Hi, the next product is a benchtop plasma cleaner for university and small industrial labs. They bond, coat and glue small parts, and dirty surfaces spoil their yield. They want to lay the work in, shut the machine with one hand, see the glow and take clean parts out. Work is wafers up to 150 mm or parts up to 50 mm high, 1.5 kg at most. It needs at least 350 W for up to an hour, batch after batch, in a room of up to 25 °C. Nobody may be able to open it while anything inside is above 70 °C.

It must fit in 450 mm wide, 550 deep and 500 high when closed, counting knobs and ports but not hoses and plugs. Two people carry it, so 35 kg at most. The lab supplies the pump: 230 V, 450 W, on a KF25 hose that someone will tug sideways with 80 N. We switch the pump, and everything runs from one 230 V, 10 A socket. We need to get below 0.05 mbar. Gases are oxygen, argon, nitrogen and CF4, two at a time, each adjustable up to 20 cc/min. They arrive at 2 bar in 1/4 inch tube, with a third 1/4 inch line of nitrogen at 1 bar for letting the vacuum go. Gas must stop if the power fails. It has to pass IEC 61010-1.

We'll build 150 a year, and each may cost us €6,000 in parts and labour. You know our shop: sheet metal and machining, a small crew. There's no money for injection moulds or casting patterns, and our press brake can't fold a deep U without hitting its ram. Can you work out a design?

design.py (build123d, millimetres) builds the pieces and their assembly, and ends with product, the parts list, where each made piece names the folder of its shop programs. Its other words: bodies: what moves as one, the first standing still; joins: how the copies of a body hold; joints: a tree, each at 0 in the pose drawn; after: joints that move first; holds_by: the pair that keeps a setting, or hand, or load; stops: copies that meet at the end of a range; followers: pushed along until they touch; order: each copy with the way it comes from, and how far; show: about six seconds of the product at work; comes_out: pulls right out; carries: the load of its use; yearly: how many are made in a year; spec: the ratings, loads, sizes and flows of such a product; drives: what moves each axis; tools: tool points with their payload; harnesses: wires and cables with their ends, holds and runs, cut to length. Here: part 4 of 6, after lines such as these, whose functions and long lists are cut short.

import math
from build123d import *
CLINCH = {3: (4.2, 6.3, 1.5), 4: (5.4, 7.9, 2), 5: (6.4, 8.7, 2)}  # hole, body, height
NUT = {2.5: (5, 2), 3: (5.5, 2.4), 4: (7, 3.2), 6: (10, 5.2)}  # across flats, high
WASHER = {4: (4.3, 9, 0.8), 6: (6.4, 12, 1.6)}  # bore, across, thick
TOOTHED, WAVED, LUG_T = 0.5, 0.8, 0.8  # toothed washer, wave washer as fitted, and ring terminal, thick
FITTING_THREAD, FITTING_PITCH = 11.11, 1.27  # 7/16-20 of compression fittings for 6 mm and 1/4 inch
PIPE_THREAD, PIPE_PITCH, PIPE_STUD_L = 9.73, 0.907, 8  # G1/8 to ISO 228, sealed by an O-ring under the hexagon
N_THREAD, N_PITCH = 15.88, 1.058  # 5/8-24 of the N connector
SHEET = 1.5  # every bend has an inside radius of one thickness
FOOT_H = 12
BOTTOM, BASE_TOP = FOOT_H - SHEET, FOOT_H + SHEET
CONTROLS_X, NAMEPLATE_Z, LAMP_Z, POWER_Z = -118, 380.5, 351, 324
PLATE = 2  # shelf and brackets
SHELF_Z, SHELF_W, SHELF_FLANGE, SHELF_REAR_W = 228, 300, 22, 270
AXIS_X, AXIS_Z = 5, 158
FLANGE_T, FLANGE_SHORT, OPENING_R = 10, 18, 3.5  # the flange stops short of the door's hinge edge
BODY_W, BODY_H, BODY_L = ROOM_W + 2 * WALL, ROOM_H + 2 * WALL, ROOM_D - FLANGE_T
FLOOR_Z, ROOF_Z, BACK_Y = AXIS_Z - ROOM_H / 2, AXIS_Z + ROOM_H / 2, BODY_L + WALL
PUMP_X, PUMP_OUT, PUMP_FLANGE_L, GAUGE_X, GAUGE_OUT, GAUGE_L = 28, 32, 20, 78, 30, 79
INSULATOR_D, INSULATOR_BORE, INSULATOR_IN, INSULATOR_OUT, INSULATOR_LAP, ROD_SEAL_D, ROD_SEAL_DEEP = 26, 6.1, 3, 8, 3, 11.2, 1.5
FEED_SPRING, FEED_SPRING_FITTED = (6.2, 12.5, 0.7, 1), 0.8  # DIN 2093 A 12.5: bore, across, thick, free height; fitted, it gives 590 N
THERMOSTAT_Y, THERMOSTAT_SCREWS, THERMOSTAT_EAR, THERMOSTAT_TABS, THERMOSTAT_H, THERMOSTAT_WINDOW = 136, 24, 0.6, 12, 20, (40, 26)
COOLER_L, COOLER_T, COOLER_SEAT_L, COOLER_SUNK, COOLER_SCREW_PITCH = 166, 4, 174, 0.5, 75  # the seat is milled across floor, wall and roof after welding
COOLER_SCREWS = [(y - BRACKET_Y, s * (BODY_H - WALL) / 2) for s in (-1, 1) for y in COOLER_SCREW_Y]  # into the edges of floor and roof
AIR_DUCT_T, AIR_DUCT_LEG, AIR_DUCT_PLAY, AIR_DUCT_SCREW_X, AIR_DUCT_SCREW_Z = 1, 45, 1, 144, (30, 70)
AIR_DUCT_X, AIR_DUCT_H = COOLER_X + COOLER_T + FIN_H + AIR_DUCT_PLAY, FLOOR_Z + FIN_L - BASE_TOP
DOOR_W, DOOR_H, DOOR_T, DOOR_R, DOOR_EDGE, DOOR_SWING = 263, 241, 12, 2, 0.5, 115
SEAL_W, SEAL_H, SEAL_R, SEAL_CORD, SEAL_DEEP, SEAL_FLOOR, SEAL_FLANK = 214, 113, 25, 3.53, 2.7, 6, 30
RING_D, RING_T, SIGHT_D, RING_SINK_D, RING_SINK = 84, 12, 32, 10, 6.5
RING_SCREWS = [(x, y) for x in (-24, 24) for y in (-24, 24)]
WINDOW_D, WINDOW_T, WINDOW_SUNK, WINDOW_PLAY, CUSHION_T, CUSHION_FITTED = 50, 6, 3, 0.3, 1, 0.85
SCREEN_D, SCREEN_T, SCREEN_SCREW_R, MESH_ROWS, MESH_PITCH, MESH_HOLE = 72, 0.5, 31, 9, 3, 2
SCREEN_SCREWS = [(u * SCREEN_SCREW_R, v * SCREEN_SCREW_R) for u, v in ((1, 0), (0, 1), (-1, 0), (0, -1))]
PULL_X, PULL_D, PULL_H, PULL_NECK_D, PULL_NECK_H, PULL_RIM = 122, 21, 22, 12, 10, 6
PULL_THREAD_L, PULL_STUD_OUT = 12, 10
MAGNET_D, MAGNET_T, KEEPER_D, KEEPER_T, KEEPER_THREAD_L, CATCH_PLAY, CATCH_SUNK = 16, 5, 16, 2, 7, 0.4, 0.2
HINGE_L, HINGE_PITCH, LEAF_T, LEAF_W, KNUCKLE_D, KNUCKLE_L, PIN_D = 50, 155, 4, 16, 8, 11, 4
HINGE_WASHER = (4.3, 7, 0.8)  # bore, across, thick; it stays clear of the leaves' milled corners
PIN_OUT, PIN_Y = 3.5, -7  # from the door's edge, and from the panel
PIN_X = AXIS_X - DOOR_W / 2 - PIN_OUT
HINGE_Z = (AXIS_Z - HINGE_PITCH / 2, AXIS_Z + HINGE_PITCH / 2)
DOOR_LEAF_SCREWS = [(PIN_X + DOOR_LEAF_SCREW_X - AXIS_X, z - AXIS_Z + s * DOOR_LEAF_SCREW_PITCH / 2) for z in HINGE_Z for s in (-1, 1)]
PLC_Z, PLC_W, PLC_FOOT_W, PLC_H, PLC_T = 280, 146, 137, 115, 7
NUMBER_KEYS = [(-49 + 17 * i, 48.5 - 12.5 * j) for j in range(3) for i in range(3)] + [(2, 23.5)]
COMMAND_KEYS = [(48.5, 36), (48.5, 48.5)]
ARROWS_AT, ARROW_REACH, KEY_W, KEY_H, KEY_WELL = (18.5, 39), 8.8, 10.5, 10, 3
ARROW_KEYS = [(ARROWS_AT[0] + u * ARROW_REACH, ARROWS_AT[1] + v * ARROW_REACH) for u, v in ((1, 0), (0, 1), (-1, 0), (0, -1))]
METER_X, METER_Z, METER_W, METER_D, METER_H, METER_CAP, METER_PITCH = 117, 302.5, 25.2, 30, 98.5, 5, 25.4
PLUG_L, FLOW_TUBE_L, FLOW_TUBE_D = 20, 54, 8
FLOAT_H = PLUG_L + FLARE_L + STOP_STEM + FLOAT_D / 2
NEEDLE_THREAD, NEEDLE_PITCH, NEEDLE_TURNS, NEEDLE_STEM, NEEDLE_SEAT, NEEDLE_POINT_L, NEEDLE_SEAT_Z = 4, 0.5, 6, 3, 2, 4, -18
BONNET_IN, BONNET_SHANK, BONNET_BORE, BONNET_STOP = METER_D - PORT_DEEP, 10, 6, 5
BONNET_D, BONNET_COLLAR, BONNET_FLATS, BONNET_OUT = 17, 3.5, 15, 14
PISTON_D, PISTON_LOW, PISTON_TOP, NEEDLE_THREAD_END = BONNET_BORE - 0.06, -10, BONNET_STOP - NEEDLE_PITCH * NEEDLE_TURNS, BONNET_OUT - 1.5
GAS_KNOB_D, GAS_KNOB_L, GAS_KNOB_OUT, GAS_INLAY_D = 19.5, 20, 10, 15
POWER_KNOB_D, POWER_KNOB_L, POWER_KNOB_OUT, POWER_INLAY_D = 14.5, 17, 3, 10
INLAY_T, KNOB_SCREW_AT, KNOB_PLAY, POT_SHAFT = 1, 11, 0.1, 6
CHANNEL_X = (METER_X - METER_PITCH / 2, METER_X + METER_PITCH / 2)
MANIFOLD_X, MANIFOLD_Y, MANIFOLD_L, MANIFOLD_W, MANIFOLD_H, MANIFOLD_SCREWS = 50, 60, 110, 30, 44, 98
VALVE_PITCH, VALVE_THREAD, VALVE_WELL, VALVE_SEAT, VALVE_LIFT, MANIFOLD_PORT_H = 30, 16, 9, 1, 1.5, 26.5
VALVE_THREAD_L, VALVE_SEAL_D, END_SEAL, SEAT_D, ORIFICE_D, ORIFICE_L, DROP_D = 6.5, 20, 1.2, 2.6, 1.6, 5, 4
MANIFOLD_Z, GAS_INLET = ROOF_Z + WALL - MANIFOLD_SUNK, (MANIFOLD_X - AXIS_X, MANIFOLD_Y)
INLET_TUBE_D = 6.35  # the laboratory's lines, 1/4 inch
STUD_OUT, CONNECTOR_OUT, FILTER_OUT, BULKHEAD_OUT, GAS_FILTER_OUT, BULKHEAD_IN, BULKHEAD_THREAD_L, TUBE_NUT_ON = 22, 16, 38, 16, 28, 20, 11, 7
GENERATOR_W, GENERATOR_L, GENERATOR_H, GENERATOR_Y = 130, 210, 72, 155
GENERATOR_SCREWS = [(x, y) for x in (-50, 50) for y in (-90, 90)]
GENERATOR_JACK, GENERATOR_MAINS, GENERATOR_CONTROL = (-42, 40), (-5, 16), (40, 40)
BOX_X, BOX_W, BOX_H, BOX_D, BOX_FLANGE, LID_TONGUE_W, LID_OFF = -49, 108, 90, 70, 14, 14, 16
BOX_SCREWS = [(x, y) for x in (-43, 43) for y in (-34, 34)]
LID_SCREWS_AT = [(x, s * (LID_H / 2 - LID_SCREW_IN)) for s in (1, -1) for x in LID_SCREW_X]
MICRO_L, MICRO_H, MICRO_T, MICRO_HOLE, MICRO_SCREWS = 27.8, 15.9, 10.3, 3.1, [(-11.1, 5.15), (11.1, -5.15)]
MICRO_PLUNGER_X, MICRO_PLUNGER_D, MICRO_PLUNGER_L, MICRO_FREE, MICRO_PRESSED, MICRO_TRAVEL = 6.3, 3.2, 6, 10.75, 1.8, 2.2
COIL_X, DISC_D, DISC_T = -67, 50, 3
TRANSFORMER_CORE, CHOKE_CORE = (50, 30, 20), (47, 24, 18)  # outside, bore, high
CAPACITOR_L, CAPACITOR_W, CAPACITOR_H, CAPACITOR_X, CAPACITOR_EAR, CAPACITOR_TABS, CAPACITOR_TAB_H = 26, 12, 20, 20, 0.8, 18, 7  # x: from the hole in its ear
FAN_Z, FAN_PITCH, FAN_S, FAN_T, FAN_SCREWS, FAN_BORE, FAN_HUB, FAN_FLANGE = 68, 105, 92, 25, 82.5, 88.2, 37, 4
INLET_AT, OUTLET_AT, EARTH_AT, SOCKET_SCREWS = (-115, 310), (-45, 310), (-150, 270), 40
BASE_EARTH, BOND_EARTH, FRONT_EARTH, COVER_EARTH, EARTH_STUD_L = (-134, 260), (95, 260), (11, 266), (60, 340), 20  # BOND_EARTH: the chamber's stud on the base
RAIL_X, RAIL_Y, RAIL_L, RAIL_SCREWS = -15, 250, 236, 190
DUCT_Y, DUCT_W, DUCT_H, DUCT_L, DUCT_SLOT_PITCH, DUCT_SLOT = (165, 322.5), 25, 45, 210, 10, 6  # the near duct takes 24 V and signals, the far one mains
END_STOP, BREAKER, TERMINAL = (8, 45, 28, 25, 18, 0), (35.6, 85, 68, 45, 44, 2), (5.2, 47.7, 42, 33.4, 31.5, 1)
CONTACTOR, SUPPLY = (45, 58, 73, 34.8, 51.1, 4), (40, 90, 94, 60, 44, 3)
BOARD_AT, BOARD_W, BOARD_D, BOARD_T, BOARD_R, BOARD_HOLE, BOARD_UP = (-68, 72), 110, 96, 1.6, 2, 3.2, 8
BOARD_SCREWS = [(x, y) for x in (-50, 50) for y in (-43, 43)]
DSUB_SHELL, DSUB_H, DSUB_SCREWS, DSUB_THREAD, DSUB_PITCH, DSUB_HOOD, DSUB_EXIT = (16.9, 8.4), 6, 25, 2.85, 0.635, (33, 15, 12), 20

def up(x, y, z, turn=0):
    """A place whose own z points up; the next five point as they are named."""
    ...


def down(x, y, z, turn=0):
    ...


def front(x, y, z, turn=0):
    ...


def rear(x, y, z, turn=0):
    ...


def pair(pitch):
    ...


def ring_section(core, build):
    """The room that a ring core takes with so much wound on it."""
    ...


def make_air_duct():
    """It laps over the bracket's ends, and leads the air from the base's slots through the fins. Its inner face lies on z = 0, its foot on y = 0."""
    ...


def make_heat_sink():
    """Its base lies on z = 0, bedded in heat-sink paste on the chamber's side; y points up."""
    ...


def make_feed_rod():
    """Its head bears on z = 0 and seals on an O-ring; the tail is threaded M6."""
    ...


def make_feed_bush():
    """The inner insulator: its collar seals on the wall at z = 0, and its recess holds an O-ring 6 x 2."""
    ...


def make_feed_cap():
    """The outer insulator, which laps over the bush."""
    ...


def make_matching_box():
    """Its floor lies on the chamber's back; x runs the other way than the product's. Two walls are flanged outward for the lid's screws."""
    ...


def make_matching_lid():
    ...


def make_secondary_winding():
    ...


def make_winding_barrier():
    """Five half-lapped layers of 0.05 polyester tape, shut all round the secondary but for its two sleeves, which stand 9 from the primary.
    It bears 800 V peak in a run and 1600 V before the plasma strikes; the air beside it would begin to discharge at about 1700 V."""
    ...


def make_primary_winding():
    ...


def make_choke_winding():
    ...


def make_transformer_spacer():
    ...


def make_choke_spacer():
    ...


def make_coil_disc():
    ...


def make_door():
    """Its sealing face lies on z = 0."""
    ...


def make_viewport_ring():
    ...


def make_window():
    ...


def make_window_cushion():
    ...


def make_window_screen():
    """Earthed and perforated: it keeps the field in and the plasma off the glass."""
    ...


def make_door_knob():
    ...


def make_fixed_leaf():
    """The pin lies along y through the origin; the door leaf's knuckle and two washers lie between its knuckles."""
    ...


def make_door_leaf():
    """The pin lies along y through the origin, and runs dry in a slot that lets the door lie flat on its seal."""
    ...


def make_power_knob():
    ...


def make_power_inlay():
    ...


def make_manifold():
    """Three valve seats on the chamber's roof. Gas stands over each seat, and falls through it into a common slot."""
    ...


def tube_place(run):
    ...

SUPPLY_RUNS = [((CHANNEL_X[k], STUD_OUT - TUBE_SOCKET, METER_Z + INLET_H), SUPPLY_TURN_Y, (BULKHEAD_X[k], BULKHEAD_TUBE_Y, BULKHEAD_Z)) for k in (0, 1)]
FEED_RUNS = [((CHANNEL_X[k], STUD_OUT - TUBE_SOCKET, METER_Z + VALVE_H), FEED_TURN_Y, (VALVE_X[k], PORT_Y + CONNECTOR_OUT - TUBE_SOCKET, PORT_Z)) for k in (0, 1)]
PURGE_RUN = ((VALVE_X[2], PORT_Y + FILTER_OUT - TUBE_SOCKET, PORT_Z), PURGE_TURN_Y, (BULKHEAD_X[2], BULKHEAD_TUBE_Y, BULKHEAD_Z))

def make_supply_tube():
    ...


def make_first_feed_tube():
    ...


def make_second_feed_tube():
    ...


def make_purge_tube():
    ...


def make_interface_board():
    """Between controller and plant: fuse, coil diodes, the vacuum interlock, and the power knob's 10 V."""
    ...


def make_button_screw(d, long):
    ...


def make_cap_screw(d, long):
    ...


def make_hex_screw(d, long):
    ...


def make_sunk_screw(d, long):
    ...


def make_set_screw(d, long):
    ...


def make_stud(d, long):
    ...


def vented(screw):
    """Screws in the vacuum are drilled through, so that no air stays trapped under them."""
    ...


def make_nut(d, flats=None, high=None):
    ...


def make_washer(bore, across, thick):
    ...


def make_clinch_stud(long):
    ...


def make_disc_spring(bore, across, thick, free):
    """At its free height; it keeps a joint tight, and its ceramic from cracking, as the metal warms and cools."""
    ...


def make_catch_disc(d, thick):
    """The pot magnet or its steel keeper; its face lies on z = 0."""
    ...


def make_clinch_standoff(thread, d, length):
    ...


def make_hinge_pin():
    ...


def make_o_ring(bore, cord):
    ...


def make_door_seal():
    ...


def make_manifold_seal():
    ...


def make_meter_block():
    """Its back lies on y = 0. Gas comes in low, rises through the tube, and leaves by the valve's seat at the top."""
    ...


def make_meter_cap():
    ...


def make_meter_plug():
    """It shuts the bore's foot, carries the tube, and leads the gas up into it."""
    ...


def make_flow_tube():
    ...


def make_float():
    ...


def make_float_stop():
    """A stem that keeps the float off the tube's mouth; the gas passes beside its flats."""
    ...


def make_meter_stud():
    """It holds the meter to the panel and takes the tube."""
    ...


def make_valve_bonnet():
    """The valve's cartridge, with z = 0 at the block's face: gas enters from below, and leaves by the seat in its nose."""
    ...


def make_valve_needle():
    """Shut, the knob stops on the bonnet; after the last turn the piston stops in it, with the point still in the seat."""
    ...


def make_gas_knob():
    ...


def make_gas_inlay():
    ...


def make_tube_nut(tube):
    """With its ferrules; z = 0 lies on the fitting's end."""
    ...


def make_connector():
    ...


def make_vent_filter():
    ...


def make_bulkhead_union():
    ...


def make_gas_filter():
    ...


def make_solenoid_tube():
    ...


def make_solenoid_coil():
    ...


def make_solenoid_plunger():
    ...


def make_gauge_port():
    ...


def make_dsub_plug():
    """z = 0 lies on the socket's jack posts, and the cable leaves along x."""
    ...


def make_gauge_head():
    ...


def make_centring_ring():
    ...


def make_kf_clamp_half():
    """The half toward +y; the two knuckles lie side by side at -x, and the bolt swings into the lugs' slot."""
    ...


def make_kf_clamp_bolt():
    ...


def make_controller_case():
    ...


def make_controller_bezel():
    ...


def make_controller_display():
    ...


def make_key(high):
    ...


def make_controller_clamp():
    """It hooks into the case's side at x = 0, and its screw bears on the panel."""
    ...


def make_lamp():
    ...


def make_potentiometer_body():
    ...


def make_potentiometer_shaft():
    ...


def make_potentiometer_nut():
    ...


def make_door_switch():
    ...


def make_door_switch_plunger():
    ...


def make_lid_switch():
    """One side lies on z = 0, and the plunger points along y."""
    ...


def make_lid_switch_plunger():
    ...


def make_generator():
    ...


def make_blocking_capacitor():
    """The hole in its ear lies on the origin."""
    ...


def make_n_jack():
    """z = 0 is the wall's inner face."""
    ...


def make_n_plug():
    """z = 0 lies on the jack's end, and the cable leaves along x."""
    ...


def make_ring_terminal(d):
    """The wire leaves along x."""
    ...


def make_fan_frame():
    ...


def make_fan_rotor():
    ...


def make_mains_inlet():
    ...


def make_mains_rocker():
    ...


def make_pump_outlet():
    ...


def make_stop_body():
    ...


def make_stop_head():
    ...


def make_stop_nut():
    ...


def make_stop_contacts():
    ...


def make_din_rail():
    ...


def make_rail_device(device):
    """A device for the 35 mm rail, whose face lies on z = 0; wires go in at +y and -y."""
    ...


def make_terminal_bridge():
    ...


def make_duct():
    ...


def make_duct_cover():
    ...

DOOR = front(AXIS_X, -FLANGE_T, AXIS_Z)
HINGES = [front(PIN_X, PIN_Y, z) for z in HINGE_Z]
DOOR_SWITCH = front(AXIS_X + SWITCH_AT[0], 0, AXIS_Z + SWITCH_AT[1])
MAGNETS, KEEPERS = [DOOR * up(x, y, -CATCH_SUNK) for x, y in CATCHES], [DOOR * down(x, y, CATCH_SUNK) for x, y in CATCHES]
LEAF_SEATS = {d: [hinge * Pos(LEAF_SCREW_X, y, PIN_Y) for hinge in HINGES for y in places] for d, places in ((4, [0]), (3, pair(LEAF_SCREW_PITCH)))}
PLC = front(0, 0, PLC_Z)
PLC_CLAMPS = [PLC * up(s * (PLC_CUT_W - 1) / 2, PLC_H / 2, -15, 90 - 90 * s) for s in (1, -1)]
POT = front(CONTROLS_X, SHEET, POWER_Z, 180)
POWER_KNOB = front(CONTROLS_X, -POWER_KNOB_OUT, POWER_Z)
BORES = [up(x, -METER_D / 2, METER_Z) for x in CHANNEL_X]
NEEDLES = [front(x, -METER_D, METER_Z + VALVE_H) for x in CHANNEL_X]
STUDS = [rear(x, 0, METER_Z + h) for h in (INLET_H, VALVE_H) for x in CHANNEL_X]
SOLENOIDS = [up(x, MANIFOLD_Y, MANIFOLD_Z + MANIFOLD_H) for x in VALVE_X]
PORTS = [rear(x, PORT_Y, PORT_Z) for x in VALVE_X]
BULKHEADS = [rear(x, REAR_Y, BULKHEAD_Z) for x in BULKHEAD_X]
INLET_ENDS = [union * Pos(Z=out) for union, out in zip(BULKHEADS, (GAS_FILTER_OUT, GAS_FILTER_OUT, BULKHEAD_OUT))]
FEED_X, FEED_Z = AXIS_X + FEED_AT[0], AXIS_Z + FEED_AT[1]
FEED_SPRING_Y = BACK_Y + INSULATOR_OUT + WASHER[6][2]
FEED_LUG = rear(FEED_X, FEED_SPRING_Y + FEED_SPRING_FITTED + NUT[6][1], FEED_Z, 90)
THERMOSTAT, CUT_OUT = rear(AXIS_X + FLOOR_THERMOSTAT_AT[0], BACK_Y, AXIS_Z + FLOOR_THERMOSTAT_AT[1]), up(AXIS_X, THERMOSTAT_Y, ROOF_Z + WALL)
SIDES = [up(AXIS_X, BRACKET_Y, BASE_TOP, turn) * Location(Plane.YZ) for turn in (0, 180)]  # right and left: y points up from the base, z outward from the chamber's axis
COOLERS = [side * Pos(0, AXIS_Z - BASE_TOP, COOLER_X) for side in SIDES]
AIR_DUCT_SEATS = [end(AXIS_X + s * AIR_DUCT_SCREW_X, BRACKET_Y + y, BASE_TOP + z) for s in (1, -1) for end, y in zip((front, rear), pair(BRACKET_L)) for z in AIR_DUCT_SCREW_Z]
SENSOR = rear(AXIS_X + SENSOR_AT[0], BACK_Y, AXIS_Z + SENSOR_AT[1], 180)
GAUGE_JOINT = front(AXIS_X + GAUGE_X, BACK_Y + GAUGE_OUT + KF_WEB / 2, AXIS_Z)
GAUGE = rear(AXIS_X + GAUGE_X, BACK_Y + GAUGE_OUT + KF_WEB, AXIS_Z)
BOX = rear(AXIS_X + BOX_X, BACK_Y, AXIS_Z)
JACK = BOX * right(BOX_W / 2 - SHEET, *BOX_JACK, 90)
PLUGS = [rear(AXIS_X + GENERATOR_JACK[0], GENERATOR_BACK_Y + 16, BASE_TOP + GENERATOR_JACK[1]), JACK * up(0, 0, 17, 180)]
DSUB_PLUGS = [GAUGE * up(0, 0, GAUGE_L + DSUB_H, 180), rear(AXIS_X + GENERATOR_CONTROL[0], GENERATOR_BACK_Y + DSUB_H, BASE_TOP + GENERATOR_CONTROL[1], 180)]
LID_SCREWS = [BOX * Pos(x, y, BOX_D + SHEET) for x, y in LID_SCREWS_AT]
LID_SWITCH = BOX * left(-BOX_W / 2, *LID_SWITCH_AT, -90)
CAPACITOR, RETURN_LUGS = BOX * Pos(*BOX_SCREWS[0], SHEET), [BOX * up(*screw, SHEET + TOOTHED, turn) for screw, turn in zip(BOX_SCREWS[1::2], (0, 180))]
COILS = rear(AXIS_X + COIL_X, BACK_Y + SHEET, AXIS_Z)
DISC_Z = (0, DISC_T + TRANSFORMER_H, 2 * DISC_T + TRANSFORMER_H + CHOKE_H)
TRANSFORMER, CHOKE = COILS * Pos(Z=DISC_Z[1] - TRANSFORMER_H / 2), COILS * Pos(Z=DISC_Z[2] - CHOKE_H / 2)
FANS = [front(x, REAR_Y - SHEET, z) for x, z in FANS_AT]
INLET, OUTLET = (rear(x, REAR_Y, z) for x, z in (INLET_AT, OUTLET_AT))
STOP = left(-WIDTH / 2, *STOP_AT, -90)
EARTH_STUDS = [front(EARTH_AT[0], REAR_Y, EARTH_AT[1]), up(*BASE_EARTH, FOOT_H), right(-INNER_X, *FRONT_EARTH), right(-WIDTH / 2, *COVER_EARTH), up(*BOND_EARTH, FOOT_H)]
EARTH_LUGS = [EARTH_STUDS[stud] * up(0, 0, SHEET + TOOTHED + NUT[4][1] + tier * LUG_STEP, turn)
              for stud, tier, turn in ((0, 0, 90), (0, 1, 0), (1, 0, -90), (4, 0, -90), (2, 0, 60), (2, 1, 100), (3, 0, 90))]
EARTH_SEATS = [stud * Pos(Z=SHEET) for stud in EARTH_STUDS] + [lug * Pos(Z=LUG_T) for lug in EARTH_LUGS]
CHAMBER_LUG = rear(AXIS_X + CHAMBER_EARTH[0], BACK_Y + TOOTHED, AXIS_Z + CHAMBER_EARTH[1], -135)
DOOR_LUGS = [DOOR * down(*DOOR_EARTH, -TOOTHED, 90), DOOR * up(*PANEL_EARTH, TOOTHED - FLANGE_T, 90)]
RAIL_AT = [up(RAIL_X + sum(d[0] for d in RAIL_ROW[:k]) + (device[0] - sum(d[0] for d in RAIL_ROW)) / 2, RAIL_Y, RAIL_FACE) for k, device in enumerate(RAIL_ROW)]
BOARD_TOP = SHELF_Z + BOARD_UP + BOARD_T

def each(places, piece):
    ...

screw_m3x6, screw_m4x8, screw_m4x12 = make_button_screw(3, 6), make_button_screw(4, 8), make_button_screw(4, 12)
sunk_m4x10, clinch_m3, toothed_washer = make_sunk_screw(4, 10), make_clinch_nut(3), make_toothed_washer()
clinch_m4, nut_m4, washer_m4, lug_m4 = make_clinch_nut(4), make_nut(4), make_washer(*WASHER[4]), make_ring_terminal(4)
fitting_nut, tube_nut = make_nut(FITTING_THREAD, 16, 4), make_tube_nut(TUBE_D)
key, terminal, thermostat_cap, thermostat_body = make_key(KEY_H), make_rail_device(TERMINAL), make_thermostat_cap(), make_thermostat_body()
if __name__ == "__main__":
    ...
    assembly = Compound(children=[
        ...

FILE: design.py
        front(FEED_X, BODY_L - INSULATOR_IN, FEED_Z) * make_feed_rod(),  # Feed rod-1
        front(FEED_X, BODY_L, FEED_Z) * make_feed_bush(),  # Feed bush-1
        rear(FEED_X, BACK_Y, FEED_Z) * make_feed_cap(),  # Feed cap-1
        front(FEED_X, BODY_L + 0.5, FEED_Z) * make_o_ring(17, 2),  # Wall O-ring-1
        front(FEED_X, BODY_L - INSULATOR_IN + 0.5, FEED_Z) * make_o_ring(6, 2),  # Rod O-ring-1
        rear(FEED_X, BACK_Y + INSULATOR_OUT, FEED_Z) * make_washer(*WASHER[6]),  # Feed washer-1
        rear(FEED_X, FEED_SPRING_Y, FEED_Z) * make_disc_spring(*FEED_SPRING),  # Feed spring-1
        *each([FEED_LUG * Pos(Z=z) for z in (-NUT[6][1], LUG_T)], make_nut(6)),  # Feed nut
        FEED_LUG * make_ring_terminal(6),  # Feed lug-1
        GAUGE_JOINT * make_centring_ring(),  # Centring ring-1
        GAUGE_JOINT * make_o_ring(18, 5),  # Centring seal-1
        *each([GAUGE_JOINT, GAUGE_JOINT * Rot(X=180)], make_kf_clamp_half()),  # KF clamp
        GAUGE_JOINT * make_kf_clamp_bolt(),  # KF clamp bolt-1
        GAUGE * make_gauge_port(),  # Gauge port-1
        GAUGE * make_gauge_head(),  # Gauge head-1
        THERMOSTAT * thermostat_cap,  # Thermostat cap-1
        THERMOSTAT * thermostat_body,  # Thermostat body-1
        CUT_OUT * thermostat_cap,  # Cutout cap-1
        CUT_OUT * thermostat_body,  # Cutout body-1
        *each([at * Pos(x, 0, THERMOSTAT_EAR) for at in (THERMOSTAT, CUT_OUT) for x in pair(THERMOSTAT_SCREWS)], screw_m3x6),  # Thermostat screw
        SENSOR * make_ring_terminal(4),  # Wall sensor-1
        SENSOR * Pos(Z=LUG_T) * washer_m4,  # Sensor washer-1
        SENSOR * Pos(Z=LUG_T + WASHER[4][2]) * screw_m4x8,  # Sensor screw-1
        *each(COOLERS, make_heat_sink()),  # Heat sink
        *each([cooler * Pos(x, y, COOLER_T) for cooler in COOLERS for x, y in COOLER_SCREWS], make_button_screw(4, 10)),  # Heat sink screw
        *each([side * Pos(Z=AIR_DUCT_X) for side in SIDES], make_air_duct()),  # Air duct
        *each([seat * down(0, 0, -PLATE) for seat in AIR_DUCT_SEATS], clinch_m4),  # Air duct nut
        *each([seat * Pos(Z=AIR_DUCT_T) for seat in AIR_DUCT_SEATS], make_hex_screw(4, 8)),  # Air duct screw

        DOOR * make_door(),  # Door-1
        DOOR * Pos(Z=SEAL_DEEP - SEAL_CORD / 2) * make_door_seal(),  # Door seal-1
        DOOR * Pos(Z=DOOR_T) * make_viewport_ring(),  # Viewport ring-1
        DOOR * Pos(Z=DOOR_T - WINDOW_SUNK) * make_window(),  # Window-1
        DOOR * Pos(Z=DOOR_T - WINDOW_SUNK + WINDOW_T) * make_window_cushion(),  # Window cushion-1
        DOOR * Pos(Z=DOOR_T - WINDOW_SUNK - 0.8) * make_o_ring(38, 3),  # Window O-ring-1
        DOOR * Pos(Z=-SCREEN_T) * make_window_screen(),  # Window screen-1
        *each([DOOR * Pos(x, y, DOOR_T + RING_T - RING_SINK) for x, y in RING_SCREWS], make_cap_screw(5, 12)),  # Ring screw
        *each([DOOR * down(x, y, -SCREEN_T) for x, y in SCREEN_SCREWS], vented(screw_m3x6)),  # Screen screw
        DOOR * Pos(PULL_X, 0, DOOR_T) * make_door_knob(),  # Door knob-1
        DOOR * Pos(PULL_X, 0, DOOR_T + PULL_STUD_OUT) * make_stud(5, 16),  # Knob stud-1
        *each(HINGES, make_fixed_leaf()),  # Fixed leaf
        *each(HINGES, make_door_leaf()),  # Door leaf
        *each([seat * down(0, 0, -SHEET) for seat in LEAF_SEATS[4]], clinch_m4),  # Hinge nut
        *each([seat * down(0, 0, -SHEET) for seat in LEAF_SEATS[3]], clinch_m3),  # Small hinge nut
        *each([up(PIN_X, PIN_Y, z - HINGE_L / 2) for z in HINGE_Z], make_hinge_pin()),  # Hinge pin
        *each([up(PIN_X, PIN_Y, z + h) for z in HINGE_Z for h in (-KNUCKLE_L / 2 - HINGE_WASHER[2], KNUCKLE_L / 2)], make_washer(*HINGE_WASHER)),  # Hinge washer
        *each([seat * Pos(Z=LEAF_T) for seat in LEAF_SEATS[4]], sunk_m4x10),  # Hinge screw
        *each([seat * Pos(Z=LEAF_T) for seat in LEAF_SEATS[3]], make_sunk_screw(3, 10)),  # Small hinge screw
        *each([DOOR * down(x, y, -LEAF_T) for x, y in DOOR_LEAF_SCREWS], sunk_m4x10),  # Door leaf screw
        *each(MAGNETS, make_catch_disc(MAGNET_D, MAGNET_T)),  # Door magnet
        *each(MAGNETS, make_sunk_screw(3, 10)),  # Magnet screw
        *each(KEEPERS, make_catch_disc(KEEPER_D, KEEPER_T)),  # Magnet keeper
        *each(KEEPERS, make_sunk_screw(3, 8)),  # Keeper screw
        *each(DOOR_LUGS, lug_m4),  # Door earth lug
        *each([lug * Pos(Z=-TOOTHED) for lug in DOOR_LUGS], toothed_washer),  # Door earth washer
        *each([lug * Pos(Z=LUG_T) for lug in DOOR_LUGS], screw_m4x8),  # Door earth screw
        DOOR_LUGS[1] * down(0, 0, -TOOTHED - SHEET) * clinch_m4,  # Door earth nut-1
        DOOR_SWITCH * make_door_switch(),  # Door switch-1
        DOOR_SWITCH * make_door_switch_plunger(),  # Door switch plunger-1

        PLC * make_controller_case(),  # Controller case-1
        PLC * make_controller_bezel(),  # Controller bezel-1
        PLC * make_controller_display(),  # Controller display-1
        *each([PLC * Pos(x, y, PLC_T) for x, y in NUMBER_KEYS], key),  # Number key
        *each([PLC * Pos(x, y, PLC_T) for x, y in COMMAND_KEYS], key),  # Command key
        *each([PLC * up(x, y, PLC_T, 45) for x, y in ARROW_KEYS], make_key(KEY_W)),  # Arrow key
        *each(PLC_CLAMPS, make_controller_clamp()),  # Controller clamp
        *each([clamp * down(6, 0, -5 - SHEET) for clamp in PLC_CLAMPS], make_cap_screw(3, 20)),  # Clamp screw
        front(CONTROLS_X, 0, LAMP_Z) * make_lamp(),  # Lamp-1
        rear(CONTROLS_X, SHEET, LAMP_Z) * make_nut(8, 10, 2),  # Lamp nut-1
        POT * make_potentiometer_body(),  # Potentiometer body-1
        POT * make_potentiometer_shaft(),  # Potentiometer shaft-1
        POT * Pos(Z=SHEET) * make_potentiometer_nut(),  # Potentiometer nut-1
        POWER_KNOB * make_power_knob(),  # Power knob-1
        POWER_KNOB * Pos(Z=POWER_KNOB_L - INLAY_T) * make_power_inlay(),  # Power inlay-1

        POWER_KNOB * front(0, -6.5, KNOB_SCREW_AT) * make_set_screw(3, 5),  # Power knob screw-1

        *each([up(x, 0, METER_Z) for x in CHANNEL_X], make_meter_block()),  # Meter block
        *each([bore * end for bore in BORES for end in (down(0, 0, 0), up(0, 0, METER_H))], make_meter_cap()),  # Meter cap
        *each(BORES, make_meter_plug()),  # Meter plug
        *each([bore * Pos(Z=PLUG_L) for bore in BORES], make_flow_tube()),  # Flow tube
        *each([bore * end for bore in BORES for end in (up(0, 0, PLUG_L), down(0, 0, PLUG_L + FLOW_TUBE_L))], make_float_stop()),  # Float stop
        *each([bore * Pos(Z=FLOAT_H) for bore in BORES], make_float()),  # Float
        *each(STUDS, make_meter_stud()),  # Meter stud
        *each([stud * Pos(Z=SHEET) for stud in STUDS], fitting_nut),  # Meter nut
        *each(NEEDLES, make_valve_bonnet()),  # Valve bonnet
        *each(NEEDLES, make_valve_needle()),  # Valve needle
        *each([needle * Pos(Z=GAS_KNOB_OUT) for needle in NEEDLES], make_gas_knob()),  # Gas knob
        *each([needle * Pos(Z=GAS_KNOB_OUT + GAS_KNOB_L - INLAY_T) for needle in NEEDLES], make_gas_inlay()),  # Gas inlay

        up(MANIFOLD_X, MANIFOLD_Y, MANIFOLD_Z) * make_manifold(),  # Manifold-1
        up(MANIFOLD_X, MANIFOLD_Y, MANIFOLD_Z + 0.5) * make_manifold_seal(),  # Manifold seal-1
        *each([up(MANIFOLD_X + x, MANIFOLD_Y, MANIFOLD_Z + MANIFOLD_H) for x in pair(MANIFOLD_SCREWS)], make_cap_screw(4, 50)),  # Manifold screw
        *each(SOLENOIDS, make_solenoid_tube()),  # Solenoid tube
        *each(SOLENOIDS, make_solenoid_coil()),  # Solenoid coil
        *each([valve * Pos(Z=VALVE_SEAT - VALVE_WELL) for valve in SOLENOIDS], make_solenoid_plunger()),  # Solenoid plunger
        *each([valve * Pos(Z=-END_SEAL / 2) for valve in SOLENOIDS], make_o_ring(16, 1.5)),  # Solenoid O-ring
        *each([port * Pos(Z=-END_SEAL / 2) for port in PORTS], make_o_ring(10, 1.5)),  # Port O-ring
        *each(PORTS[:2], make_connector()),  # Connector
        PORTS[2] * make_vent_filter(),  # Vent filter-1
        *each(BULKHEADS[:2], make_gas_filter()),  # Gas filter
        BULKHEADS[2] * make_bulkhead_union(),  # Bulkhead union-1
        *each([union * down(0, 0, -SHEET) for union in BULKHEADS], fitting_nut),  # Bulkhead nut
        *each([stud * Pos(Z=STUD_OUT) for stud in STUDS], tube_nut),  # Tube nut
        *each([port * Pos(Z=out) for port, out in zip(PORTS, (CONNECTOR_OUT, CONNECTOR_OUT, FILTER_OUT))], tube_nut),  # Tube nut
        *each([union * down(0, 0, -BULKHEAD_IN) for union in BULKHEADS], tube_nut),  # Tube nut
        *each(INLET_ENDS, make_tube_nut(INLET_TUBE_D)),  # Inlet nut
        *each([tube_place(run) for run in SUPPLY_RUNS], make_supply_tube()),  # Supply tube
        tube_place(FEED_RUNS[0]) * make_first_feed_tube(),  # First feed tube-1
        tube_place(FEED_RUNS[1]) * make_second_feed_tube(),  # Second feed tube-1
        tube_place(PURGE_RUN) * make_purge_tube(),  # Purge tube-1

        up(AXIS_X, GENERATOR_Y, BASE_TOP) * make_generator(),  # Generator-1
        *each([down(AXIS_X + x, GENERATOR_Y + y, FOOT_H) for x, y in GENERATOR_SCREWS], screw_m4x8),  # Generator screw
        BOX * make_matching_box(),  # Matching box-1
        BOX * Pos(Z=BOX_D) * make_matching_lid(),  # Matching lid-1
        *each([BOX * Pos(*screw, SHEET + under) for screw, under in zip(BOX_SCREWS, (CAPACITOR_EAR, TOOTHED + LUG_T, 0, TOOTHED + LUG_T))], screw_m4x8),  # Box screw
        CAPACITOR * make_blocking_capacitor(),  # Blocking capacitor-1
        *each([BOX * down(x, y, BOX_D - SHEET) for x, y in LID_SCREWS_AT], clinch_m3),  # Lid nut
        *each(LID_SCREWS, screw_m3x6),  # Lid screw
        LID_SWITCH * make_lid_switch(),  # Lid switch-1
        LID_SWITCH * Pos(Y=-MICRO_PRESSED) * make_lid_switch_plunger(),  # Lid switch plunger-1
        *each([LID_SWITCH * Pos(x, y, MICRO_T) for x, y in MICRO_SCREWS], make_button_screw(3, 16)),  # Lid switch screw
        *each([LID_SWITCH * down(x, y, -SHEET) for x, y in MICRO_SCREWS], make_nut(3)),  # Lid switch nut
        JACK * make_n_jack(),  # N jack-1
        JACK * Pos(Z=SHEET) * make_nut(N_THREAD, 19, 3),  # N jack nut-1
        *each(PLUGS, make_n_plug()),  # N plug
        *each(DSUB_PLUGS, make_dsub_plug()),  # Signal plug
        TRANSFORMER * ring_section(TRANSFORMER_CORE, 0),  # Transformer core-1
        TRANSFORMER * make_secondary_winding(),  # Secondary winding-1
        TRANSFORMER * make_winding_barrier(),  # Winding barrier-1
        TRANSFORMER * make_primary_winding(),  # Primary winding-1
        TRANSFORMER * make_transformer_spacer(),  # Transformer spacer-1
        CHOKE * make_choke_spacer(),  # Choke spacer-1
        CHOKE * ring_section(CHOKE_CORE, 0),  # Choke core-1
        CHOKE * make_choke_winding(),  # Choke winding-1
        *each([COILS * Pos(Z=z) for z in DISC_Z], make_coil_disc()),  # Coil disc
        COILS * Pos(Z=DISC_Z[2] + DISC_T) * washer_m4,  # Coil washer-1
        COILS * Pos(Z=DISC_Z[2] + DISC_T + WASHER[4][2]) * make_washer(*WASHER[4][:2], 0.5),  # Coil wave washer-1
        COILS * Pos(Z=DISC_Z[2] + DISC_T + WASHER[4][2] + WAVED) * make_cap_screw(4, 70),  # Coil screw-1

        *each(FANS, make_fan_frame()),  # Fan frame
        *each(FANS, make_fan_rotor()),  # Fan rotor
        *each([fan * down(x, y, -SHEET) for fan in FANS for x in pair(FAN_SCREWS) for y in pair(FAN_SCREWS)], make_button_screw(5, 10)),  # Fan screw
        INLET * make_mains_inlet(),  # Mains inlet-1
        INLET * make_mains_rocker(),  # Mains rocker-1
        OUTLET * make_pump_outlet(),  # Pump outlet-1
        *each([socket * Pos(x, 0, 3) for socket in (INLET, OUTLET) for x in pair(SOCKET_SCREWS)], make_sunk_screw(3, 10)),  # Socket screw
        *each([socket * down(x, 0, -SHEET) for socket in (INLET, OUTLET) for x in pair(SOCKET_SCREWS)], clinch_m3),  # Socket nut
        STOP * make_stop_body(),  # Stop button body-1
        STOP * make_stop_head(),  # Stop button head-1
        STOP * down(0, 0, -SHEET) * make_stop_nut(),  # Stop button nut-1
        STOP * make_stop_contacts(),  # Stop button contacts-1
        *each(EARTH_STUDS, make_clinch_stud(EARTH_STUD_L)),  # Earth stud
        *each([seat * Pos(Z=TOOTHED) for seat in EARTH_SEATS], nut_m4),  # Earth nut
        *each([*EARTH_LUGS, CHAMBER_LUG, *RETURN_LUGS], lug_m4),  # Earth lug
        *each(EARTH_SEATS + [lug * Pos(Z=-TOOTHED) for lug in (CHAMBER_LUG, *RETURN_LUGS)], toothed_washer),  # Toothed washer
        CHAMBER_LUG * Pos(Z=LUG_T) * screw_m4x8,  # Earth screw-1
        up(RAIL_X, RAIL_Y, SHELF_Z) * make_din_rail(),  # DIN rail-1
        *each([down(RAIL_X + x, y, SHELF_Z - PLATE) for y in (RAIL_Y, *DUCT_Y) for x in pair(RAIL_SCREWS)], clinch_m4),  # Rail nut
        *each([up(RAIL_X + x, RAIL_Y, SHELF_Z + 1) for x in pair(RAIL_SCREWS)], screw_m4x8),  # Rail screw
        *each([RAIL_AT[0], RAIL_AT[-1]], make_rail_device(END_STOP)),  # End clamp
        RAIL_AT[1] * make_rail_device(BREAKER),  # Breaker-1
        *each(RAIL_AT[2:6], terminal),  # Terminal
        *each([at * Pos(TERMINAL[0] / 2, 0, TERMINAL[2]) for at in RAIL_AT[2:6:2]], make_terminal_bridge()),  # Terminal bridge
        *each(RAIL_AT[6:9], terminal),  # Earth terminal
        *each(RAIL_AT[9:11], make_rail_device(CONTACTOR)),  # Contactor
        RAIL_AT[11] * make_rail_device(SUPPLY),  # Power supply-1
        *each([up(RAIL_X, y, SHELF_Z) for y in DUCT_Y], make_duct()),  # Duct
        *each([up(RAIL_X, y, SHELF_Z + DUCT_H) for y in DUCT_Y], make_duct_cover()),  # Duct cover
        *each([up(RAIL_X + x, y, SHELF_Z + 1.5) for y in DUCT_Y for x in pair(RAIL_SCREWS)], screw_m4x8),  # Duct screw
        up(*BOARD_AT, SHELF_Z + BOARD_UP) * make_interface_board(),  # Interface board-1
        *each([up(BOARD_AT[0] + x, BOARD_AT[1] + y, SHELF_Z - PLATE) for x, y in BOARD_SCREWS], make_clinch_standoff(3, CLINCH[3][0], PLATE + BOARD_UP)),  # Board standoff
        *each([up(BOARD_AT[0] + x, BOARD_AT[1] + y, BOARD_TOP) for x, y in BOARD_SCREWS], screw_m3x6),  # Board screw
    ])


# ================================================================ the product
def made(name, material, finish):
    return {name: {"folder": name.lower().replace(" ", "_"), "material": material, "finish": finish}}


def standard(size, finish, *names):
    return {name: {"bought": size, "finish": finish} for name in names}


def unit(sold_as, *parts):
    """A bought unit; each part is (name, material, finish, grams, threads ...)."""
    return {name: {"bought": sold_as, "material": material, "finish": finish, "grams": grams, **({"threads": threads} if threads else {})}
            for name, material, finish, grams, *threads in parts}


def o_ring(size, *names):
    return {name: {"bought": f"ORING {size}", "material": "rubber FKM", "finish": "black rubber"} for name in names}


def male(d, pitch, z0, z1):
    return {"male": True, "d": d, "pitch": pitch, "from": [0, 0, z0], "to": [0, 0, z1]}


def female(d, pitch, z0, z1):
    return {**male(d, pitch, z0, z1), "male": False}


def spot(place, x=0, y=0, z=0):
    return [round(v, 3) for v in (place * Pos(x, y, z)).position]


def placed(place, thread):
    return {**thread, "from": spot(place, *thread["from"]), "to": spot(place, *thread["to"])}


def jack_posts(socket):
    return [placed(socket * Pos(x, 0), female(DSUB_THREAD, DSUB_PITCH, 1, DSUB_H)) for x in pair(DSUB_SCREWS)]


STEEL, PLATE_ALLOY, SHEET_ALLOY, STAINLESS, ACETAL, HOUSING = "steel DC01", "aluminium 6061-T6", "aluminium 5052-H32", "stainless steel 316", "acetal (POM)", "PA6-GF30 V0"
CERAMIC, ALUMINA, BRASS, FIN_ALLOY = "ceramic machinable", "ceramic Al2O3", "brass C360", "aluminium 6063-T6"
WHITE, BLACK, GREY, BLACK_ALLOY = "#f1ede4 paint", "black plastic", "light grey plastic", "black anodised"

PIECES = {
    **made("Base", STEEL, WHITE), **made("Front panel", STEEL, WHITE), **made("Rear panel", STEEL, WHITE),
    **made("Cover top", STEEL, WHITE), **made("Left side", STEEL, WHITE), **made("Right side", STEEL, WHITE), **made("Port collar", ACETAL, BLACK),
    **made("Shelf", SHEET_ALLOY, "aluminium"), **made("Chamber bracket", SHEET_ALLOY, "aluminium"), **made("Nameplate", SHEET_ALLOY, "#554a38 paint"),
    **made("Chamber flange", PLATE_ALLOY, "aluminium"), **made("Chamber floor", PLATE_ALLOY, "aluminium"), **made("Chamber roof", PLATE_ALLOY, "aluminium"),
    **made("Chamber wall", PLATE_ALLOY, "aluminium"), **made("Chamber back", PLATE_ALLOY, "aluminium"),
    **made("Heat sink", FIN_ALLOY, "aluminium"), **made("Air duct", SHEET_ALLOY, "aluminium"),
    **made("Pump tube", PLATE_ALLOY, "aluminium"), **made("Pump flange", PLATE_ALLOY, "aluminium"), **made("Gauge stub", PLATE_ALLOY, "aluminium"),
    **made("Gas plate", SHEET_ALLOY, "aluminium"), **made("Tray", SHEET_ALLOY, "aluminium"), **made("Tray strap", SHEET_ALLOY, "aluminium"),
    **made("Tray standoff", ALUMINA, "white ceramic"), **made("Tray bush", ALUMINA, "white ceramic"),
    **made("Feed bush", CERAMIC, "white ceramic"), **made("Feed cap", CERAMIC, "white ceramic"), **made("Feed rod", PLATE_ALLOY, "aluminium"),
    **made("Door", PLATE_ALLOY, WHITE),  # its sealing face is bare
    **made("Viewport ring", PLATE_ALLOY, "#d3cfba paint"), **made("Door knob", ACETAL, BLACK),
    **made("Window", "borosilicate glass 3.3", "clear"), **made("Window cushion", "silicone", "black rubber"), **made("Window screen", SHEET_ALLOY, "dark grey anodised"),
    **made("Fixed leaf", PLATE_ALLOY, WHITE), **made("Door leaf", BRASS, WHITE),
    **made("Power knob", PLATE_ALLOY, BLACK_ALLOY), **made("Power inlay", SHEET_ALLOY, "aluminium"),
    **made("Manifold", PLATE_ALLOY, "aluminium"), **made("Supply tube", "stainless steel 316L", "stainless"), **made("Purge tube", "stainless steel 316L", "stainless"),
    **made("First feed tube", "stainless steel 316L", "stainless"), **made("Second feed tube", "stainless steel 316L", "stainless"),
    **made("Matching box", SHEET_ALLOY, "aluminium"), **made("Matching lid", SHEET_ALLOY, "aluminium"), **made("Coil disc", "G10 laminate", "#b9c79a plastic"),
    **made("Primary winding", "copper winding", "copper"), **made("Secondary winding", "copper winding", "copper"), **made("Choke winding", "copper winding", "copper"),
    "Winding barrier": {"folder": "winding_barrier", "material": "insulation winding", "finish": "#e0c040 plastic", "flexible": True},
    **made("Transformer spacer", ACETAL, "white plastic"), **made("Choke spacer", ACETAL, "white plastic"), **made("Interface board", "FR4", "green plastic"),

    **standard("ISO7380 M4x8", "stainless", "Base screw", "Bracket screw", "Cover screw", "Shelf screw", "Generator screw", "Box screw", "Earth screw", "Rail screw", "Duct screw",
               "Door earth screw", "Sensor screw", "Loom screw"), **standard("ISO7380 M4x10", "stainless", "Heat sink screw"),
    **standard("ISO4017 M4x8", "stainless", "Air duct screw"),
    **unit("self-tapping fan screw 5 x 10 for a 4.3 hole, socket pan head", ("Fan screw", "zinc steel", "zinc steel", 2.4, male(5, -1.6, 0, -10))),
    **standard("ISO7380 M2.5x6", "stainless", "Nameplate screw"), **standard("ISO7380 M3x6", "stainless", "Lid screw", "Board screw", "Thermostat screw"),
    **standard("ISO7380 M4x12", "stainless", "Collar screw"), **standard("ISO7380 M5x10", "stainless", "Foot screw", "Lower flange screw"),
    **standard("ISO7380 M5x12", "stainless", "Upper flange screw"), **standard("ISO7380 M3x16", "stainless", "Lid switch screw"),
    **standard("ISO4762 M3x20", "stainless", "Clamp screw"), **standard("ISO4762 M4x50", "stainless", "Manifold screw"),
    **standard("ISO4762 M4x70", "stainless", "Coil screw"), **standard("ISO4762 M5x12", "blackened steel", "Ring screw"),
    **standard("ISO10642 M3x10", "blackened steel", "Small hinge screw", "Socket screw"),
    **standard("ISO10642 M3x10", "stainless", "Magnet screw"), **standard("ISO10642 M3x8", "stainless", "Keeper screw"),
    **standard("ISO10642 M4x10", "blackened steel", "Hinge screw", "Door leaf screw"),
    **standard("ISO4026 M3x5", "blackened steel", "Power knob screw"),
    **standard("ROD M5x16", "stainless", "Knob stud"), **standard("ISO2338 4x50", "stainless", "Hinge pin"),
    **standard("ISO4032 M2.5", "stainless", "Nameplate nut"), **standard("ISO4032 M3", "stainless", "Lid switch nut"),
    **standard("ISO4032 M4", "stainless", "Earth nut", "Clip nut"), **standard("ISO4032 M6", "stainless", "Feed nut"),
    **standard("ISO7089 M4", "stainless", "Coil washer", "Collar washer", "Clip washer", "Sensor washer", "Loom washer"), **standard("ISO7089 M6", "stainless", "Feed washer"),
    **standard("DIN137 M4", "stainless", "Coil wave washer"),
    **standard("CLINCH M3", "zinc steel", "Lid nut", "Socket nut", "Small hinge nut"), **standard("CLINCH M5", "zinc steel", "Foot nut"),
    **standard("CLINCH M4", "zinc steel", "Base nut", "Bracket nut", "Cover nut", "Shelf nut", "Rail nut", "Collar nut", "Hinge nut", "Door earth nut", "Air duct nut"),
    **standard("STUD M4x20", "zinc steel", "Earth stud"), **standard("STUD M4x10", "zinc steel", "Clip stud"),
    **standard("STANDOFF M3x10", "zinc steel", "Board standoff"), **standard("STANDOFF M4x22", "zinc steel", "Loom standoff"),
    **o_ring("17x2", "Wall O-ring"), **o_ring("6x2", "Rod O-ring"), **o_ring("38x3", "Window O-ring"), **o_ring("16x1.5", "Solenoid O-ring"),
    **o_ring("10x1.5", "Port O-ring"),
    **unit("nylon washer 4.3 x 7 x 0.8", ("Hinge washer", "PA6", "white plastic", 0.02)),
    **unit("O-ring AS568-264, cord 3.53, FKM 60 Shore A", ("Door seal", "rubber FKM", "black rubber", 11)),
    **unit("O-ring 50 x 2, FKM", ("Manifold seal", "rubber FKM", "black rubber", 1)),
    **unit("vented hex socket button screw ISO 7380 M4 x 8, A4", ("Gas plate screw", STAINLESS, "stainless", 1.2, male(4, 0.7, 0, -8))),
    **unit("vented hex socket button screw ISO 7380 M3 x 6, A4", *[(name, STAINLESS, "stainless", 0.5, male(3, 0.5, 0, -6)) for name in ("Strap screw", "Screen screw")]),
    **unit("vented hex socket cap screw ISO 4762 M4 x 35, A4", ("Tray screw", STAINLESS, "stainless", 4.3, male(4, 0.7, 0, -35))),
    **unit("plain washer 4.3 x 10 x 0.8, A4", ("Tray washer", STAINLESS, "stainless", 0.4)),
    **unit("serrated conical lock washer M3, 3.2 x 5.5 x 0.45, A4", ("Strap washer", STAINLESS, "stainless", 0.06)),
    "Tray spring": {"bought": "stainless disc spring, 10 x 4.2 x 0.6, 500 N", "material": "stainless steel 301", "finish": "stainless", "grams": 0.3, "flexible": True},
    **unit("rubber foot 25 x 12, screw hole M5, 14 kg", ("Foot", "rubber", "black rubber", 5.2), ("Foot washer", "zinc steel", "zinc steel", 0.8)),
    "Grommet": {"bought": "rubber grommet for a 20 mm hole, 20 x 15, 2 mm panel", "material": "rubber", "finish": "black rubber", "grams": 2, "flexible": True},
    **unit("nylon P-clip 6 mm, 10 wide, M4, black", ("Cable clip", "PA6", BLACK, 0.65)),
    **unit("screw-fixed cable tie anchor for M4, 20.5 x 9.5 x 5, heat-stabilised nylon, 105 C", ("Tie anchor", "PA66", BLACK, 0.6)),
    **unit("self-adhesive cable tie base 12.5 x 12.5, acrylic adhesive", ("Tie base", "PA66", "white plastic", 0.25)),
    **unit("D-sub 9 plug, female, flat angled screened hood with cable clamp and jack screws 4-40", ("Signal plug", "zinc alloy", "nickel", 18,
           *[placed(Pos(x, 0), male(DSUB_THREAD, DSUB_PITCH, 0, -4)) for x in pair(DSUB_SCREWS)])),
    "Feed spring": {"bought": "disc spring DIN 2093 A, 12.5 x 6.2 x 0.7, 660 N", "material": "spring steel", "finish": "blackened steel", "grams": 0.5, "flexible": True},
    **unit("neodymium pot magnet 16 x 5, countersunk for M3, 60 N on contact", ("Door magnet", "neodymium in a steel pot", "nickel", 7)),
    **unit("steel counter disc for a magnet, 16 x 2, countersunk for M3", ("Magnet keeper", "zinc steel", "zinc steel", 2.9)),

    **unit("panel rotameter with fine metering valve, 0 to 25 sccm calibrated at 2 bar, 0.2 l/min wide open, FKM seals, oxygen cleaned, for 6 mm tube",
           ("Meter block", "acrylic", "clear", 80), ("Meter cap", "acrylic", BLACK, 4.5), ("Meter plug", ACETAL, BLACK, 1.2), ("Flow tube", "borosilicate glass 3.3", "clear", 4.6),
           ("Float", "glass", BLACK, 0.04), ("Float stop", "PC", "white plastic", 0.03), ("Meter stud", STAINLESS, "stainless", 16, male(FITTING_THREAD, FITTING_PITCH, 0, STUD_OUT)),
           ("Valve bonnet", STAINLESS, "stainless", 18, female(NEEDLE_THREAD, NEEDLE_PITCH, BONNET_STOP, BONNET_OUT)),
           ("Valve needle", STAINLESS, "stainless", 5, male(NEEDLE_THREAD, NEEDLE_PITCH, PISTON_TOP, NEEDLE_THREAD_END)),
           ("Gas knob", "aluminium", BLACK_ALLOY, 13.5), ("Gas inlay", "aluminium", "aluminium", 0.5)),
    **unit("KF16 centring ring, stainless, with FKM O-ring 18 x 5", ("Centring ring", "stainless steel 304", "stainless", 2.5), ("Centring seal", "rubber FKM", "black rubber", 2.6)),
    **unit("KF16 clamp, two hinged halves with swing bolt and wing nut", ("KF clamp", "aluminium", "aluminium", 21), ("KF clamp bolt", "zinc steel", "zinc steel", 14)),
    **unit("vacuum gauge KF16, Pirani", ("Gauge port", "stainless steel 304", "stainless", 37),
           ("Gauge head", "aluminium and plastics", "grey paint", 70, *jack_posts(Pos(Z=GAUGE_L)))),
    **unit("compression nut with ferrules, 6 mm tube", ("Tube nut", STAINLESS, "stainless", 10, female(FITTING_THREAD, FITTING_PITCH, -TUBE_NUT_ON, 0))),
    **unit("compression nut with ferrules, 1/4 in tube", ("Inlet nut", STAINLESS, "stainless", 10, female(FITTING_THREAD, FITTING_PITCH, -TUBE_NUT_ON, 0))),
    **unit("thin bulkhead nut 7/16-20", *[(name, STAINLESS, "stainless", 4, female(FITTING_THREAD, FITTING_PITCH, 0, 4)) for name in ("Meter nut", "Bulkhead nut")]),
    **unit("compression bulkhead union, 1/4 in to 6 mm tube", ("Bulkhead union", STAINLESS, "stainless", 26,
           male(FITTING_THREAD, FITTING_PITCH, 0, -BULKHEAD_IN), male(FITTING_THREAD, FITTING_PITCH, BULKHEAD_OUT - BULKHEAD_THREAD_L, BULKHEAD_OUT))),
    **unit("bulkhead inline sintered filter 2 um, 1/4 in to 6 mm tube, oxygen cleaned", ("Gas filter", STAINLESS, "stainless", 46,
           male(FITTING_THREAD, FITTING_PITCH, 0, -BULKHEAD_IN), male(FITTING_THREAD, FITTING_PITCH, GAS_FILTER_OUT - BULKHEAD_THREAD_L, GAS_FILTER_OUT))),
    **unit("compression fitting, G1/8 to 6 mm tube", ("Connector", STAINLESS, "stainless", 20,
           male(PIPE_THREAD, PIPE_PITCH, 0, -PIPE_STUD_L), male(FITTING_THREAD, FITTING_PITCH, CONNECTOR_OUT - 10, CONNECTOR_OUT))),
    **unit("inline sintered filter 7 um, G1/8 to 6 mm tube", ("Vent filter", STAINLESS, "stainless", 55,
           male(PIPE_THREAD, PIPE_PITCH, 0, -PIPE_STUD_L), male(FITTING_THREAD, FITTING_PITCH, FILTER_OUT - 10, FILTER_OUT))),
    **unit("solenoid valve operator 24 V 4 W, spring closed, FKM seat, oxygen cleaned", ("Solenoid tube", STAINLESS, "stainless", 32, male(VALVE_THREAD, 1, 0, -5.5)),
           ("Solenoid coil", "copper in epoxy", BLACK, 55), ("Solenoid plunger", "stainless steel 430", "stainless", 9)),

    **unit("PLC with keypad and two-line display, 24 V 4 W, 2 analogue and 6 digital inputs, 6 relay outputs", ("Controller case", "PC-ABS V0", "#47535c plastic", 250),
           ("Controller bezel", "PC-ABS V0", "#98949a plastic", 25), ("Controller display", "glass", "#2b4230 plastic", 15),
           ("Number key", "PC", "#9dbcd2 plastic", 0.4), ("Command key", "PC", "#0f5fd0 plastic", 0.4), ("Arrow key", "PC", "#0f5fd0 plastic", 0.4)),
    **unit("panel mounting clip for the PLC", ("Controller clamp", "PA6-GF30", BLACK, 2.5, placed(Pos(6, 0), female(3, 0.5, -5, 5)))),
    **unit("red LED indicator lamp for an 8 mm hole, 24 V 0.4 W", ("Lamp", "PC", "#c01414 plastic", 2.3, male(8, 0.75, 0, -16)),
           ("Lamp nut", "brass, nickel-plated", "nickel", 0.6, female(8, 0.75, 0, 2))),
    **unit("panel potentiometer 10k linear, 0.2 W, 300 degrees, flatted shaft 6 x 20", ("Potentiometer body", "zinc steel", "zinc steel", 6.5, male(7, 0.75, 1, 7)),
           ("Potentiometer shaft", "aluminium", "aluminium", 1.6), ("Potentiometer nut", "nickel brass", "nickel", 0.8, female(7, 0.75, 0, 2.5))),
    **unit("plunger interlock switch M10 x 1, spring return, 24 V 1 A", ("Door switch", "brass, nickel-plated", "nickel", 18, male(10, 1, 0, FLANGE_T - 1)),
           ("Door switch plunger", ACETAL, BLACK, 0.3)),
    **unit("snap-action microswitch V3, plunger, 5 A 250 V, tabs 4.8", ("Lid switch", "PBT", BLACK, 6.1), ("Lid switch plunger", "PBT", "red plastic", 0.1)),
    **unit("half-inch bimetal thermostat with fixed bracket, opens at 65 C within 3 K, 24 V 1 A", ("Thermostat cap", "aluminium", "aluminium", 1), ("Thermostat body", "phenolic", BLACK, 3.8)),
    **unit("half-inch bimetal thermal cut-out with fixed bracket, opens at 80 C, 24 V 1 A", ("Cutout cap", "aluminium", "aluminium", 1), ("Cutout body", "phenolic", BLACK, 3.8)),
    **unit("NTC thermistor 10k 1%, B 3950, insulated in a ring lug M4", ("Wall sensor", "copper, tinned", "tin", 0.8)),
    **unit("plasma generator module 50 kHz, 400 W into 50 ohm, supply 230 V 480 W", ("Generator", "aluminium", "aluminium", 2000,
           *[placed(down(x, y, 0), female(4, 0.7, 0, -9)) for x, y in GENERATOR_SCREWS], *jack_posts(rear(GENERATOR_CONTROL[0], GENERATOR_L / 2, GENERATOR_CONTROL[1])),
           placed(rear(GENERATOR_JACK[0], GENERATOR_L / 2, GENERATOR_JACK[1]), male(N_THREAD, N_PITCH, 2, 16)))),

    **unit("N bulkhead jack 50 ohm", ("N jack", "brass, nickel-plated", "nickel", 28, male(N_THREAD, N_PITCH, 0, 17)),
           ("N jack nut", "brass, nickel-plated", "nickel", 3, female(N_THREAD, N_PITCH, 0, 3))),
    **unit("right-angle N plug 50 ohm for RG400", ("N plug", "brass, nickel-plated", "nickel", 42, female(N_THREAD, N_PITCH, -8, 0))),
    **unit("ferrite ring core 50 x 30 x 20, coated", ("Transformer core", "ferrite MnZn", "dark grey plastic", 120)),
    **unit("iron powder ring core 47 x 24 x 18, permeability 10, coated", ("Choke core", "powder core iron", "dark grey plastic", 115)),
    **unit("polypropylene pulse capacitor 22 nF 2 kV, 2 A at 50 kHz, with fixing ear and tabs", ("Blocking capacitor", "PBT", GREY, 10)),
    **unit("axial fan with brushless motor, 92 x 92 x 25, 24 V 3 W, 87 m3/h", ("Fan frame", "PBT-GF30", BLACK, 50), ("Fan rotor", "PBT-GF30", "dark grey plastic", 34)),
